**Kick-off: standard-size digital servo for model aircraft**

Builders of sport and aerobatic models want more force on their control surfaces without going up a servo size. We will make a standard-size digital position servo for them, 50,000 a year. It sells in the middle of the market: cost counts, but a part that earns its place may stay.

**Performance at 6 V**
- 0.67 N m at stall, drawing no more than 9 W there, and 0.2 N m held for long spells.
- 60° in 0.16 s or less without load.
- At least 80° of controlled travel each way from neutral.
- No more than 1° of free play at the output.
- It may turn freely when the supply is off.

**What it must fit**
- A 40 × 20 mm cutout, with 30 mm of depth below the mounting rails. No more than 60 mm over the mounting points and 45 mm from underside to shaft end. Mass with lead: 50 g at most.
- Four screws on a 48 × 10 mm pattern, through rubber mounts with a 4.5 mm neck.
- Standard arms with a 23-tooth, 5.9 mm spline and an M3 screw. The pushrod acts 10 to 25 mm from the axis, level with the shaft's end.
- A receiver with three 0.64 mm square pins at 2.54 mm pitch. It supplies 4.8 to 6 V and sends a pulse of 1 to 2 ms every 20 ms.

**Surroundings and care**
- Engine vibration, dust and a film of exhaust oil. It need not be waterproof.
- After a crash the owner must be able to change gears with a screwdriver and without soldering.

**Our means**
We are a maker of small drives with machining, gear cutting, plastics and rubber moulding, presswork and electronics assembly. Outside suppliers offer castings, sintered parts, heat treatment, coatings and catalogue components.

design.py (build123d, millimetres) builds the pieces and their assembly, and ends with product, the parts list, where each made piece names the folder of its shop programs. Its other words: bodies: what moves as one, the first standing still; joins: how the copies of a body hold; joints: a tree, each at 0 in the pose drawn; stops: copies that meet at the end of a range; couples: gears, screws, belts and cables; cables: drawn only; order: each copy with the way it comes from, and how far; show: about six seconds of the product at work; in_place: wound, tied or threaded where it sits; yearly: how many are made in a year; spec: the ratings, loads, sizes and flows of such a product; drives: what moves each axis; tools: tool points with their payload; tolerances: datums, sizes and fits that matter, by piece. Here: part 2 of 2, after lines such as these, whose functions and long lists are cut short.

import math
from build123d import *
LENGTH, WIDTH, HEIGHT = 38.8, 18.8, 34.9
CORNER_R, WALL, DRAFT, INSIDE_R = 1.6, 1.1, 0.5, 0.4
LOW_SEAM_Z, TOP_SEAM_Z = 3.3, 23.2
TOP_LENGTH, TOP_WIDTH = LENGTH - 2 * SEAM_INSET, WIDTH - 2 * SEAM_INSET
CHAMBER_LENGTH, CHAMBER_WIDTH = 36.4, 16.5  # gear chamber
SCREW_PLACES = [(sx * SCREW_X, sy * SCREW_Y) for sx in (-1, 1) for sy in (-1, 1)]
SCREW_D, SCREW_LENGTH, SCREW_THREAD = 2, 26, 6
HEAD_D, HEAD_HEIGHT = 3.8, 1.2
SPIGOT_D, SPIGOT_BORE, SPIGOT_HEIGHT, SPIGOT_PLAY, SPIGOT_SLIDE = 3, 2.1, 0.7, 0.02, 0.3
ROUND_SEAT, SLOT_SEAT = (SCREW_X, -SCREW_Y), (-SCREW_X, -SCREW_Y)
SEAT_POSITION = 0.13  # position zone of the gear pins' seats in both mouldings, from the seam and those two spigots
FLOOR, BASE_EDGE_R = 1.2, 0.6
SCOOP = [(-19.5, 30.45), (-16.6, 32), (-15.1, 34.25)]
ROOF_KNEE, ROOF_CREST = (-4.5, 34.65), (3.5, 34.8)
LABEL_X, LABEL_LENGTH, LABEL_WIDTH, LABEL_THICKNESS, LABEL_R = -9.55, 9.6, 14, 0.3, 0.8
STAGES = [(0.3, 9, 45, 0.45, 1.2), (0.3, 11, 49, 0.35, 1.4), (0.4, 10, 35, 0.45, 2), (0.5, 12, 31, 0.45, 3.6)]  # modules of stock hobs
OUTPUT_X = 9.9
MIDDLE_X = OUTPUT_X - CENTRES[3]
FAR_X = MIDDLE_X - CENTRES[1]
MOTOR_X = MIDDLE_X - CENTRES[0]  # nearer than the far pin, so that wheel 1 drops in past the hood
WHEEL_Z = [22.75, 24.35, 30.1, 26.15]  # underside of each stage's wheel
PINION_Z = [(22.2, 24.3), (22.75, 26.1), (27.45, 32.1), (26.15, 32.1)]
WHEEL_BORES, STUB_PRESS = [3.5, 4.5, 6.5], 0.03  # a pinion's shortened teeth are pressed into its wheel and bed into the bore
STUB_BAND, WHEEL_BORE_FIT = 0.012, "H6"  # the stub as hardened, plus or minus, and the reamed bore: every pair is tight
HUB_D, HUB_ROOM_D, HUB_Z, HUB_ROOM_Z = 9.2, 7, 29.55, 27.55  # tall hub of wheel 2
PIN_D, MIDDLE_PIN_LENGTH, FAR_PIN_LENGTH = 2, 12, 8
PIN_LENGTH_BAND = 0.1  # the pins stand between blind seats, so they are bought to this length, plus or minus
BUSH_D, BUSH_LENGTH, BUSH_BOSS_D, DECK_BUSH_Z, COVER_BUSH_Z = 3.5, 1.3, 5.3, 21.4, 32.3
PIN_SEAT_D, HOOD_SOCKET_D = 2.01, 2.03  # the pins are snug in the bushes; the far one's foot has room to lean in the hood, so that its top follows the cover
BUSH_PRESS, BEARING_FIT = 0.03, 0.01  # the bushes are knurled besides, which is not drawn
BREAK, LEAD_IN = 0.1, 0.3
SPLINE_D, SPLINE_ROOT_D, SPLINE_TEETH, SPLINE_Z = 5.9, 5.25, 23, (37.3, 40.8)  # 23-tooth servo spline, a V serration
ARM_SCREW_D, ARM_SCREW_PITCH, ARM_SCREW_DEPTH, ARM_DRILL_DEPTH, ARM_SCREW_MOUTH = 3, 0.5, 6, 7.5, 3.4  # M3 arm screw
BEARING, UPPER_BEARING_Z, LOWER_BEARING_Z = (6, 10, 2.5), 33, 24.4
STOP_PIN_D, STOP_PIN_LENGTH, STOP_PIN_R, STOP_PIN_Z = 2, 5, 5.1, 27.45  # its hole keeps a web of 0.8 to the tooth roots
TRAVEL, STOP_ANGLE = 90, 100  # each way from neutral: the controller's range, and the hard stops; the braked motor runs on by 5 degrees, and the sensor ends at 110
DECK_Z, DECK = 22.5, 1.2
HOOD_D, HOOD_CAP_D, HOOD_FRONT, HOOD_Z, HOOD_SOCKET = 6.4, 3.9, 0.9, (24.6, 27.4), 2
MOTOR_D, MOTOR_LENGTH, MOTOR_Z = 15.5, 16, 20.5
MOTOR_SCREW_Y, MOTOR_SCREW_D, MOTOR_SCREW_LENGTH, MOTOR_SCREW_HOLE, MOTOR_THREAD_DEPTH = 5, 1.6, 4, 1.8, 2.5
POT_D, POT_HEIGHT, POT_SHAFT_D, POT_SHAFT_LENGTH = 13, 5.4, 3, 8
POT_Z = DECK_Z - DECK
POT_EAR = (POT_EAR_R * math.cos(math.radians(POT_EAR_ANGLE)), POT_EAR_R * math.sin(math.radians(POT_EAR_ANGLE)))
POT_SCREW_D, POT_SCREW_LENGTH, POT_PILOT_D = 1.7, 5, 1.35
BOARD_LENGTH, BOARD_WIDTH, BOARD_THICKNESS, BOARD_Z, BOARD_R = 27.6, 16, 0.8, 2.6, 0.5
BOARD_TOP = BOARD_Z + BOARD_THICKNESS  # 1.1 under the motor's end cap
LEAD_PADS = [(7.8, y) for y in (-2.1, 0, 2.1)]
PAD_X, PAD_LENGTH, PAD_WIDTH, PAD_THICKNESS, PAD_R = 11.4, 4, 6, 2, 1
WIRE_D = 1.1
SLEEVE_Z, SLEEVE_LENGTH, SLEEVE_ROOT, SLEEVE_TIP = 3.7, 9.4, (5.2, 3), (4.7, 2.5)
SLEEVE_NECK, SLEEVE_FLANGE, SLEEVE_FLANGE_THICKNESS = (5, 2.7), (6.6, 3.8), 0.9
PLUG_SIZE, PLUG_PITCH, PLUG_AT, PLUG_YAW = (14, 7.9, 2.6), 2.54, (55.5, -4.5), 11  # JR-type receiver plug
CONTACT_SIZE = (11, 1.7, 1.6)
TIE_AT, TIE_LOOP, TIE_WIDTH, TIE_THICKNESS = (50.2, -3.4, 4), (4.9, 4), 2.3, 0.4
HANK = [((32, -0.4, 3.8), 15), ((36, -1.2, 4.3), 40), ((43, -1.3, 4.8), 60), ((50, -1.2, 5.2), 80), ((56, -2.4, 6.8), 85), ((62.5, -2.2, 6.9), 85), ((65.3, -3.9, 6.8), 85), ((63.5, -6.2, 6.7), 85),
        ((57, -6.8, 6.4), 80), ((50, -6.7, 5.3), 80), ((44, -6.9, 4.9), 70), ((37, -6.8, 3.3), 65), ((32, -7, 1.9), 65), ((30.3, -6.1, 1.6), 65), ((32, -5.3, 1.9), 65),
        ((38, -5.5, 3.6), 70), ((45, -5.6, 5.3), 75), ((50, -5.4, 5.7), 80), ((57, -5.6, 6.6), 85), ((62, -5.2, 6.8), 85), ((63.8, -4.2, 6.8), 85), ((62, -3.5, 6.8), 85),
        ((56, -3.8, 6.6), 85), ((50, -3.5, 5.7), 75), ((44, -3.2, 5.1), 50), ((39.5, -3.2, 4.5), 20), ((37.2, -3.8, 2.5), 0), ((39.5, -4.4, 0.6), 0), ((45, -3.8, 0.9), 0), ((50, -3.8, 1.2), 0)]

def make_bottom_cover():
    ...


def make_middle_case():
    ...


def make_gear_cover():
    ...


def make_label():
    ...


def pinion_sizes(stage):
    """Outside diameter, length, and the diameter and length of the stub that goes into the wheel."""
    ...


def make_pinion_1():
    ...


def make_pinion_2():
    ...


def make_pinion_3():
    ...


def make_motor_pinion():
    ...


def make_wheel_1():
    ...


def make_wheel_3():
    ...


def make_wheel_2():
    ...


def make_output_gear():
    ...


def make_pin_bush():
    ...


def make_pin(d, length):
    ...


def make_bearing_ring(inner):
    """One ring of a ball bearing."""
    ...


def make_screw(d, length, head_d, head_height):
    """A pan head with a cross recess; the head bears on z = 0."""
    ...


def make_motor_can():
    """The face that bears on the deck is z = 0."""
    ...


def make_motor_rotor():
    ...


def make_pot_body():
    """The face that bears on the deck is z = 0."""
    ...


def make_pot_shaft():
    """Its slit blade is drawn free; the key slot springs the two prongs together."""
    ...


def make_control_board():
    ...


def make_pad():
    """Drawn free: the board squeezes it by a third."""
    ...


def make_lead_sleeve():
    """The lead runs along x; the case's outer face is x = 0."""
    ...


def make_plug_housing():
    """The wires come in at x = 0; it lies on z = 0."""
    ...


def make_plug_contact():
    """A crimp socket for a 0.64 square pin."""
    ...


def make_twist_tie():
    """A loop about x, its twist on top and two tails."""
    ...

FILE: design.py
ROOF_SLOPE = math.degrees(math.atan2(ROOF_KNEE[1] - SCOOP[-1][1], ROOF_KNEE[0] - SCOOP[-1][0]))
LABEL_Z = ROOF_KNEE[1] + (LABEL_X - ROOF_KNEE[0]) * math.tan(math.radians(ROOF_SLOPE))
PLUG_PLACE = Location((*PLUG_AT, 0), (0, 0, PLUG_YAW))
CONTACT_X = PLUG_SIZE[0] - 1 - CONTACT_SIZE[0]

if __name__ == "__main__":
    bush, contact = make_pin_bush(), make_plug_contact()
    case_screw = make_screw(SCREW_D, SCREW_LENGTH, HEAD_D, HEAD_HEIGHT)
    motor_screw = make_screw(MOTOR_SCREW_D, MOTOR_SCREW_LENGTH, 3.2, 1.3)
    assembly = Compound(children=[
        Location() * make_middle_case(),  # Middle case-1
        Location() * make_gear_cover(),  # Gear cover-1
        Location() * make_bottom_cover(),  # Bottom cover-1
        *[Location((x, y, HEAD_HEIGHT), (180, 0, 0)) * case_screw for x, y in SCREW_PLACES],  # Case screw
        Location((LABEL_X, 0, LABEL_Z), (0, -ROOF_SLOPE, 0)) * make_label(),  # Label-1
        Location((OUTPUT_X, 0, LOWER_BEARING_Z)) * make_output_gear(),  # Output gear-1
        Location((OUTPUT_X + STOP_PIN_R, 0, STOP_PIN_Z)) * make_pin(STOP_PIN_D, STOP_PIN_LENGTH),  # Stop pin-1
        Location((OUTPUT_X, 0, UPPER_BEARING_Z)) * make_bearing_ring(True),  # Upper bearing inner ring-1
        Location((OUTPUT_X, 0, UPPER_BEARING_Z)) * make_bearing_ring(False),  # Upper bearing outer ring-1
        Location((OUTPUT_X, 0, LOWER_BEARING_Z)) * make_bearing_ring(True),  # Lower bearing inner ring-1
        Location((OUTPUT_X, 0, LOWER_BEARING_Z)) * make_bearing_ring(False),  # Lower bearing outer ring-1
        Location((MIDDLE_X, 0, WHEEL_Z[2])) * make_wheel_3(),  # Wheel 3-1
        Location((MIDDLE_X, 0, PINION_Z[3][1]), (180, 0, 0)) * make_pinion_3(),  # Pinion 3-1
        Location((FAR_X, 0, WHEEL_Z[1])) * make_wheel_2(),  # Wheel 2-1
        Location((FAR_X, 0, PINION_Z[2][0])) * make_pinion_2(),  # Pinion 2-1
        Location((MIDDLE_X, 0, WHEEL_Z[0])) * make_wheel_1(),  # Wheel 1-1
        Location((MIDDLE_X, 0, PINION_Z[1][0])) * make_pinion_1(),  # Pinion 1-1
        Location((MOTOR_X, 0, PINION_Z[0][0])) * make_motor_pinion(),  # Motor pinion-1
        Location((MIDDLE_X, 0, DECK_BUSH_Z)) * make_pin(PIN_D, MIDDLE_PIN_LENGTH),  # Middle pin-1
        Location((FAR_X, 0, HOOD_Z[1] - HOOD_SOCKET)) * make_pin(PIN_D, FAR_PIN_LENGTH),  # Far pin-1
        *[Location((x, 0, z)) * bush for x, z in ((MIDDLE_X, DECK_BUSH_Z), (MIDDLE_X, COVER_BUSH_Z), (FAR_X, COVER_BUSH_Z))],  # Pin bush
        Location((MOTOR_X, 0, MOTOR_Z)) * make_motor_can(),  # Motor can-1
        Location((MOTOR_X, 0, MOTOR_Z)) * make_motor_rotor(),  # Motor rotor-1
        *[Location((MOTOR_X, side * MOTOR_SCREW_Y, DECK_Z)) * motor_screw for side in (-1, 1)],  # Motor screw
        Location((OUTPUT_X, 0, POT_Z)) * make_pot_body(),  # Potentiometer body-1
        Location((OUTPUT_X, 0, POT_Z)) * make_pot_shaft(),  # Potentiometer shaft-1
        Location((OUTPUT_X + POT_EAR[0], POT_EAR[1], POT_Z - POT_HEIGHT), (180, 0, 0)) * make_screw(POT_SCREW_D, POT_SCREW_LENGTH, 3.2, 1.4),  # Potentiometer screw-1
        Location((0, 0, BOARD_Z)) * make_control_board(),  # Control board-1
        Location((PAD_X, 0, FLOOR)) * make_pad(),  # Foam pad-1
        Location((LENGTH / 2, 0, SLEEVE_Z)) * make_lead_sleeve(),  # Lead grommet-1
        PLUG_PLACE * make_plug_housing(),  # Plug housing-1
        *[PLUG_PLACE * Location((CONTACT_X, k * PLUG_PITCH, PLUG_SIZE[2] / 2)) * contact for k in (-1, 0, 1)],  # Plug contact
        Location(TIE_AT) * make_twist_tie(),  # Twist tie-1
    ])


def run(points):
    """A cable's points on the case, each with the way that the cable runs there."""
    points = [Vector(p) for p in points]
    ways = [((b - p).normalized() if b != p else Vector()) + ((p - a).normalized() if a != p else Vector()) for a, p, b in zip([points[0], *points], points, [*points[1:], points[-1]])]
    return [["case", [round(v, 2) for v in p], [round(v, 2) for v in way.normalized()]] for p, way in zip(points, ways)]


def lead_wire(k):
    """Wire k (-1 brown, 0 red, 1 yellow): from its hole in the board, in an arch to the grommet, through the hank to its contact."""
    (x, y), bend, flat = LEAD_PADS[k + 1], 3.1 * WIRE_D, k * WIRE_D
    inlet = LENGTH / 2 - WALL - SLEEVE_FLANGE_THICKNESS
    inside = [["case", [x, y, BOARD_TOP], [0, 0, 1]], ["case", [x + bend, y, BOARD_TOP + bend], [1, 0, 0]],
              ["case", [inlet, flat, SLEEVE_Z], [1, 0, 0]], ["case", [LENGTH / 2 + SLEEVE_LENGTH, flat, SLEEVE_Z], [1, 0, 0]]]
    hank = [Vector(p) + Vector(0, math.cos(math.radians(roll)), math.sin(math.radians(roll))) * flat for p, roll in HANK]
    plug = [(PLUG_PLACE * Pos(along, k * PLUG_PITCH, PLUG_SIZE[2] / 2)).position for along in (-0.5, 1, CONTACT_X + 2.5)]
    return inside + run([inside[-1][1], *hank, *plug])[1:]


def hinge(name, moves, x, z):
    return {"name": name, "type": "hinge", "on": "case", "moves": moves, "at": [x, 0, z], "axis": [0, 0, 1]}


def thread(male, d, pitch, start, end, at=(0, 0)):
    return {"male": male, "d": d, "pitch": pitch, "from": [*at, start], "to": [*at, end]}


def close_seats(spigot_d, *seats):
    """Datums on the upper seam and the two locating spigots or their seats, and the gear pins' seats (d, x, z) placed from them."""
    datums = [[0, (CHAMBER_WIDTH + TOP_WIDTH) / 4, TOP_SEAM_Z], *([x, y + spigot_d / 2, TOP_SEAM_Z - LEAD_IN] for x, y in (ROUND_SEAT, SLOT_SEAT))]
    return {"datums": datums, "features": [{"at": [x, 0, z], "d": d, "position": SEAT_POSITION} for d, x, z in seats]}


def stub_fit(n, wheel_height):
    """Bands of a compound gear's press fit, on the pinion's stub and in the wheel's bore."""
    _, _, stub_d, stub = pinion_sizes(n)
    return {f"Pinion {n}": {"features": [{"at": [0, 0, stub / 2], "d": stub_d, "size": [-STUB_BAND, STUB_BAND]}]},
            f"Wheel {n}": {"features": [{"at": [0, 0, wheel_height - 2 * LEAD_IN], "d": WHEEL_BORES[n - 1], "size": WHEEL_BORE_FIT}]}}


def from_above(*copies, travel=16):
    return {"put": list(copies), "from": [0, 0, 1], "travel": travel}


def from_below(*copies, travel=30):
    return {"put": list(copies), "from": [0, 0, -1], "travel": travel}


MOTOR = "brushed DC motor 15.5 x 16 with knurled 1.5 shaft, 6 V, 3.8 ohm, 15000 rpm, 5.5 mN m at 1.5 A"
POT = "potentiometer 13 mm, 5 kohm linear, 220 degrees, pilot collar, slit blade shaft, long board legs"
PLUG = "servo plug JR type, 3 crimp sockets at 2.54, 3 A"
BALL_BEARING = "ball bearing MR106 open 6x10x2.5"
CASE = {"material": "PA6-GF30", "finish": "#202022 plastic"}
WHEEL = {"material": "brass C360", "finish": "brass"}
PINION = {"material": "case-hardening steel 16MnCr5", "finish": "steel"}

product = {
    "name": "Standard digital aircraft servo with metal gears",
    "yearly": 50000,
    "pieces": {
        "Gear cover": {"folder": "gear_cover", **CASE},
        "Middle case": {"folder": "middle_case", **CASE},
        "Bottom cover": {"folder": "bottom_cover", **CASE},
        "Label": {"folder": "label", "material": "PET", "finish": "#48484c plastic"},
        "Output gear": {"folder": "output_gear", "material": "aluminium 7075-T6", "finish": "aluminium",
                        "threads": [thread(False, ARM_SCREW_D, ARM_SCREW_PITCH, SPLINE_Z[1] - LOWER_BEARING_Z, SPLINE_Z[1] - LOWER_BEARING_Z - ARM_SCREW_DEPTH)]},
        **{f"Wheel {n}": {"folder": f"wheel_{n}", **WHEEL} for n in (1, 2)},
        "Wheel 3": {"folder": "wheel_3", "material": "alloy steel 42CrMo4", "finish": "steel"},  # as sold, about 30 HRC: its flanks see 1300 MPa at stall
        **{f"Pinion {n}": {"folder": f"pinion_{n}", **PINION} for n in (1, 2, 3)},
        "Motor pinion": {"folder": "motor_pinion", **WHEEL},
        "Pin bush": {"folder": "pin_bush", **WHEEL},
        "Control board": {"folder": "control_board", "material": "FR4", "finish": "green plastic"},
        "Foam pad": {"folder": "foam_pad", "material": "foam", "finish": "dark grey foam"},
        "Lead grommet": {"folder": "lead_grommet", "material": "rubber NBR", "finish": "black rubber"},
        "Case screw": {"bought": f"thread-forming screw for plastics {SCREW_D} x {SCREW_LENGTH}, low pan head, cross recess", "material": "steel", "finish": "blackened steel", "grams": 0.7,
                       "threads": [thread(True, SCREW_D, -0.6, SCREW_THREAD - SCREW_LENGTH, -SCREW_LENGTH)]},
        "Motor screw": {"bought": f"ISO7045 M{MOTOR_SCREW_D}x{MOTOR_SCREW_LENGTH}"},  # fitted with thread locker, which is not listed as a join
        "Potentiometer screw": {"bought": f"TAPPING {POT_SCREW_D}x{POT_SCREW_LENGTH}"},
        "Middle pin": {"bought": f"dowel pin ISO 8734 {PIN_D}x{MIDDLE_PIN_LENGTH}, hardened and ground, length +-{PIN_LENGTH_BAND}", "material": "steel", "finish": "steel", "grams": 0.3},
        "Far pin": {"bought": f"dowel pin ISO 8734 {PIN_D}x{FAR_PIN_LENGTH}, hardened and ground, length +-{PIN_LENGTH_BAND}", "material": "steel", "finish": "steel", "grams": 0.2},
        "Stop pin": {"bought": f"grooved pin DIN 1473 {STOP_PIN_D}x{STOP_PIN_LENGTH}, knurled", "material": "steel", "finish": "steel", "grams": 0.07},
        "Upper bearing inner ring": {"bought": BALL_BEARING, "material": "steel", "finish": "steel", "grams": 0.2},
        "Upper bearing outer ring": {"bought": BALL_BEARING, "material": "steel", "finish": "steel", "grams": 0.45},
        "Lower bearing inner ring": {"bought": BALL_BEARING, "material": "steel", "finish": "steel", "grams": 0.2},
        "Lower bearing outer ring": {"bought": BALL_BEARING, "material": "steel", "finish": "steel", "grams": 0.45},
        "Motor can": {"bought": MOTOR, "material": "steel", "finish": "zinc steel", "grams": 8.5,
                      "threads": [thread(False, MOTOR_SCREW_D, 0.35, 0, -MOTOR_THREAD_DEPTH, (0, side * MOTOR_SCREW_Y)) for side in (-1, 1)]},
        "Motor rotor": {"bought": MOTOR, "material": "steel", "finish": "steel", "grams": 3.8},
        "Potentiometer body": {"bought": POT, "material": "PBT-GF30", "finish": "#2f6f4f plastic", "grams": 1},
        "Potentiometer shaft": {"bought": POT, "material": "brass", "finish": "brass", "grams": 0.6},
        "Plug housing": {"bought": PLUG, "material": "PA6", "finish": "black plastic", "grams": 0.2},
        "Plug contact": {"bought": PLUG, "material": "phosphor bronze", "finish": "gold", "grams": 0.07},
        "Twist tie": {"bought": f"twist tie, plastic-coated wire, {TIE_WIDTH} x 55", "material": "PVC", "finish": "#2a2a2c plastic", "grams": 0.15},
    },
    "bodies": {
        "case": ["Middle case-1"],
        "output": ["Output gear-1", "Stop pin-1", "Upper bearing inner ring-1", "Lower bearing outer ring-1", "Potentiometer shaft-1"],
        **{f"gear {n}": [f"Wheel {n}-1", f"Pinion {n}-1"] for n in (3, 2, 1)},
        "rotor": ["Motor rotor-1", "Motor pinion-1"],
    },
    "joins": [
        *([f"Pinion {n}-1", f"Wheel {n}-1", "press"] for n in (1, 2, 3)),
        ["Motor pinion-1", "Motor rotor-1", "press"],
        ["Stop pin-1", "Output gear-1", "press"],  # by its ridges, 0.15 over the hole, which are not drawn
        ["Lower bearing outer ring-1", "Output gear-1", "press"],
        ["Upper bearing outer ring-1", "Gear cover-1", "press"],
        ["Pin bush-1", "Middle case-1", "press"],
        ["Pin bush-2", "Gear cover-1", "press"],
        ["Pin bush-3", "Gear cover-1", "press"],
        ["Control board-1", "Motor can-1", "solder"],  # by the motor's two tabs
        ["Control board-1", "Potentiometer body-1", "solder"],  # by its three legs
        ["Foam pad-1", "Bottom cover-1", "glue"],
        ["Label-1", "Gear cover-1", "glue"],
    ],
    "joints": [
        {**hinge("output", "output", OUTPUT_X, UPPER_BEARING_Z), "range": [-TRAVEL, TRAVEL]},
        hinge("gear 3", "gear 3", MIDDLE_X, WHEEL_Z[2]),
        hinge("gear 2", "gear 2", FAR_X, HUB_Z),
        hinge("gear 1", "gear 1", MIDDLE_X, WHEEL_Z[0]),
        hinge("rotor", "rotor", MOTOR_X, MOTOR_Z),
    ],
    "stops": [{"joint": "output", "at": side * STOP_ANGLE, "between": ["Stop pin-1", "Gear cover-1"]} for side in (-1, 1)],
    "couples": [
        {"follows": "gear 3", "drive": "output", "ratio": -STAGES[3][2] / STAGES[3][1], "between": ["Pinion 3-1", "Output gear-1"]},
        {"follows": "gear 2", "drive": "gear 3", "ratio": -STAGES[2][2] / STAGES[2][1], "between": ["Pinion 2-1", "Wheel 3-1"]},
        {"follows": "gear 1", "drive": "gear 2", "ratio": -STAGES[1][2] / STAGES[1][1], "between": ["Pinion 1-1", "Wheel 2-1"]},
        {"follows": "rotor", "drive": "gear 1", "ratio": -STAGES[0][2] / STAGES[0][1], "between": ["Motor pinion-1", "Wheel 1-1"]},
    ],
    # 5.5 mN m x 201 x 61% = 0.67 N m at stall, a third of it for long; 15000 rpm / 201 = 447 degrees a second, and 428 (0.14 s for 60) with the gears' drag.
    "drives": [{"joint": "output", "by": ["Motor can-1", "Motor rotor-1"], "rated": 0.22, "peak": 0.67, "speed": 428, "brake": False}],
    "tools": [{"on": "Output gear-1", "at": [OUTPUT_X, 0, SPLINE_Z[1]], "payload_kg": 1.1}],
    # Supply: 4.8 to 6 V, 1.5 A at stall and 2 A at most, from the receiver by the plug (3 A) and the red and brown wires (26 AWG) to J1.
    # Logic: 4 V, 10 mA, from the regulator U2; it feeds the controller U1 and the potentiometer.
    # Command: a pulse of 1 to 2 ms every 20 ms, by the yellow wire and J1 to U1, which keeps the neutral found on the tester and never asks for more than TRAVEL.
    # Motor: the bridge Q1 to Q4, each on a line of its own from U1 (forward, reverse, brake and coast, with dead time); its two tabs are soldered into the board at M1.
    # Current: U1 brakes before it reverses, and reads the shunt R8. Its comparator shuts the bridge at 2 A, and after 2 s of stall it holds the motor to 0.5 A, which is 1 W.
    # Potentiometer: its three legs are soldered into the board at RV1, its wiper goes to U1's converter. There is no holding brake, fan or stop button; no wire crosses the joint.
    "cables": [{"d": WIRE_D, "finish": colour, "through": lead_wire(k)} for k, colour in ((-1, "#5a3430 plastic"), (0, "#d2502a plastic"), (1, "#f2b21c plastic"))],
    "order": [
        *({"group": f"gear {n}", "steps": [{"put": [f"Wheel {n}-1"]}, (from_below if n == 3 else from_above)(f"Pinion {n}-1", travel=8)]} for n in (1, 2, 3)),
        {"group": "motor", "steps": [{"put": ["Motor can-1", "Motor rotor-1"]}, from_above("Motor pinion-1", travel=5)]},
        {"group": "output", "steps": [{"put": ["Output gear-1"]}, from_above("Stop pin-1"), from_below("Lower bearing inner ring-1", "Lower bearing outer ring-1", travel=5)]},
        {"group": "cover", "steps": [{"put": ["Gear cover-1"]}, from_below("Pin bush-2", "Pin bush-3", travel=14), from_below("Upper bearing inner ring-1", "Upper bearing outer ring-1", travel=14)]},
        {"group": "base", "steps": [{"put": ["Bottom cover-1"]}, from_above("Foam pad-1", travel=6)]},
        {"put": ["Middle case-1"]},
        from_below("@motor"),
        from_above("Motor screw-1", "Motor screw-2"),
        from_above("Pin bush-1"),
        from_below("Potentiometer body-1", "Potentiometer shaft-1"),
        from_below("Potentiometer screw-1"),
        from_below("Control board-1", travel=6),  # its five joints are soldered from the open side
        from_below("Lead grommet-1", travel=6),  # threaded on the lead before that is soldered to the board
        from_above("Middle pin-1", "Far pin-1"),  # from here the case stays upright until the cover is on
        from_above("@gear 1"),
        from_above("@gear 2"),
        from_above("@output"),  # at neutral, where the board, powered from the tester, shows the blade to stand
        from_above("@gear 3"),
        from_above("@cover", travel=20),
        from_below("@base", travel=8),
        from_below(*(f"Case screw-{n}" for n in range(1, 5))),
        from_above("Label-1", travel=8),
        {"put": ["Plug housing-1", *(f"Plug contact-{n}" for n in (1, 2, 3))], "from": [1, 0, 0], "travel": 20},  # comes crimped on the lead
        {"put": ["Twist tie-1"], "in_place": "tied"},
    ],
    "show": [
        {"move": {"output": 60}, "seconds": 1},
        {"move": {"output": -60}, "seconds": 1.5},
        {"move": {"output": TRAVEL}, "seconds": 1.3},
        {"move": {"output": -TRAVEL}, "seconds": 1.5},
        {"move": {"output": 0}, "seconds": 1},
    ],
    "tolerances": {
        "Middle case": close_seats(SPIGOT_D + SPIGOT_PLAY, (HOOD_SOCKET_D, FAR_X, HOOD_Z[1] - HOOD_SOCKET / 2), (BUSH_D - BUSH_PRESS, MIDDLE_X, DECK_BUSH_Z + BUSH_LENGTH / 2)),
        "Gear cover": close_seats(SPIGOT_D, *((BUSH_D - BUSH_PRESS, x, COVER_BUSH_Z + BUSH_LENGTH / 2) for x in (FAR_X, MIDDLE_X))),
        **stub_fit(1, STAGES[0][4]),
        **stub_fit(2, HUB_Z - WHEEL_Z[1]),
        **stub_fit(3, STAGES[2][4]),
    },
    "spec": {"grams": 42, "volts": 6, "watts": 9, "loads": [{"joint": "output", "newton_metres": 0.67}], "mates": [["Output gear-1", "M3"]]},
}
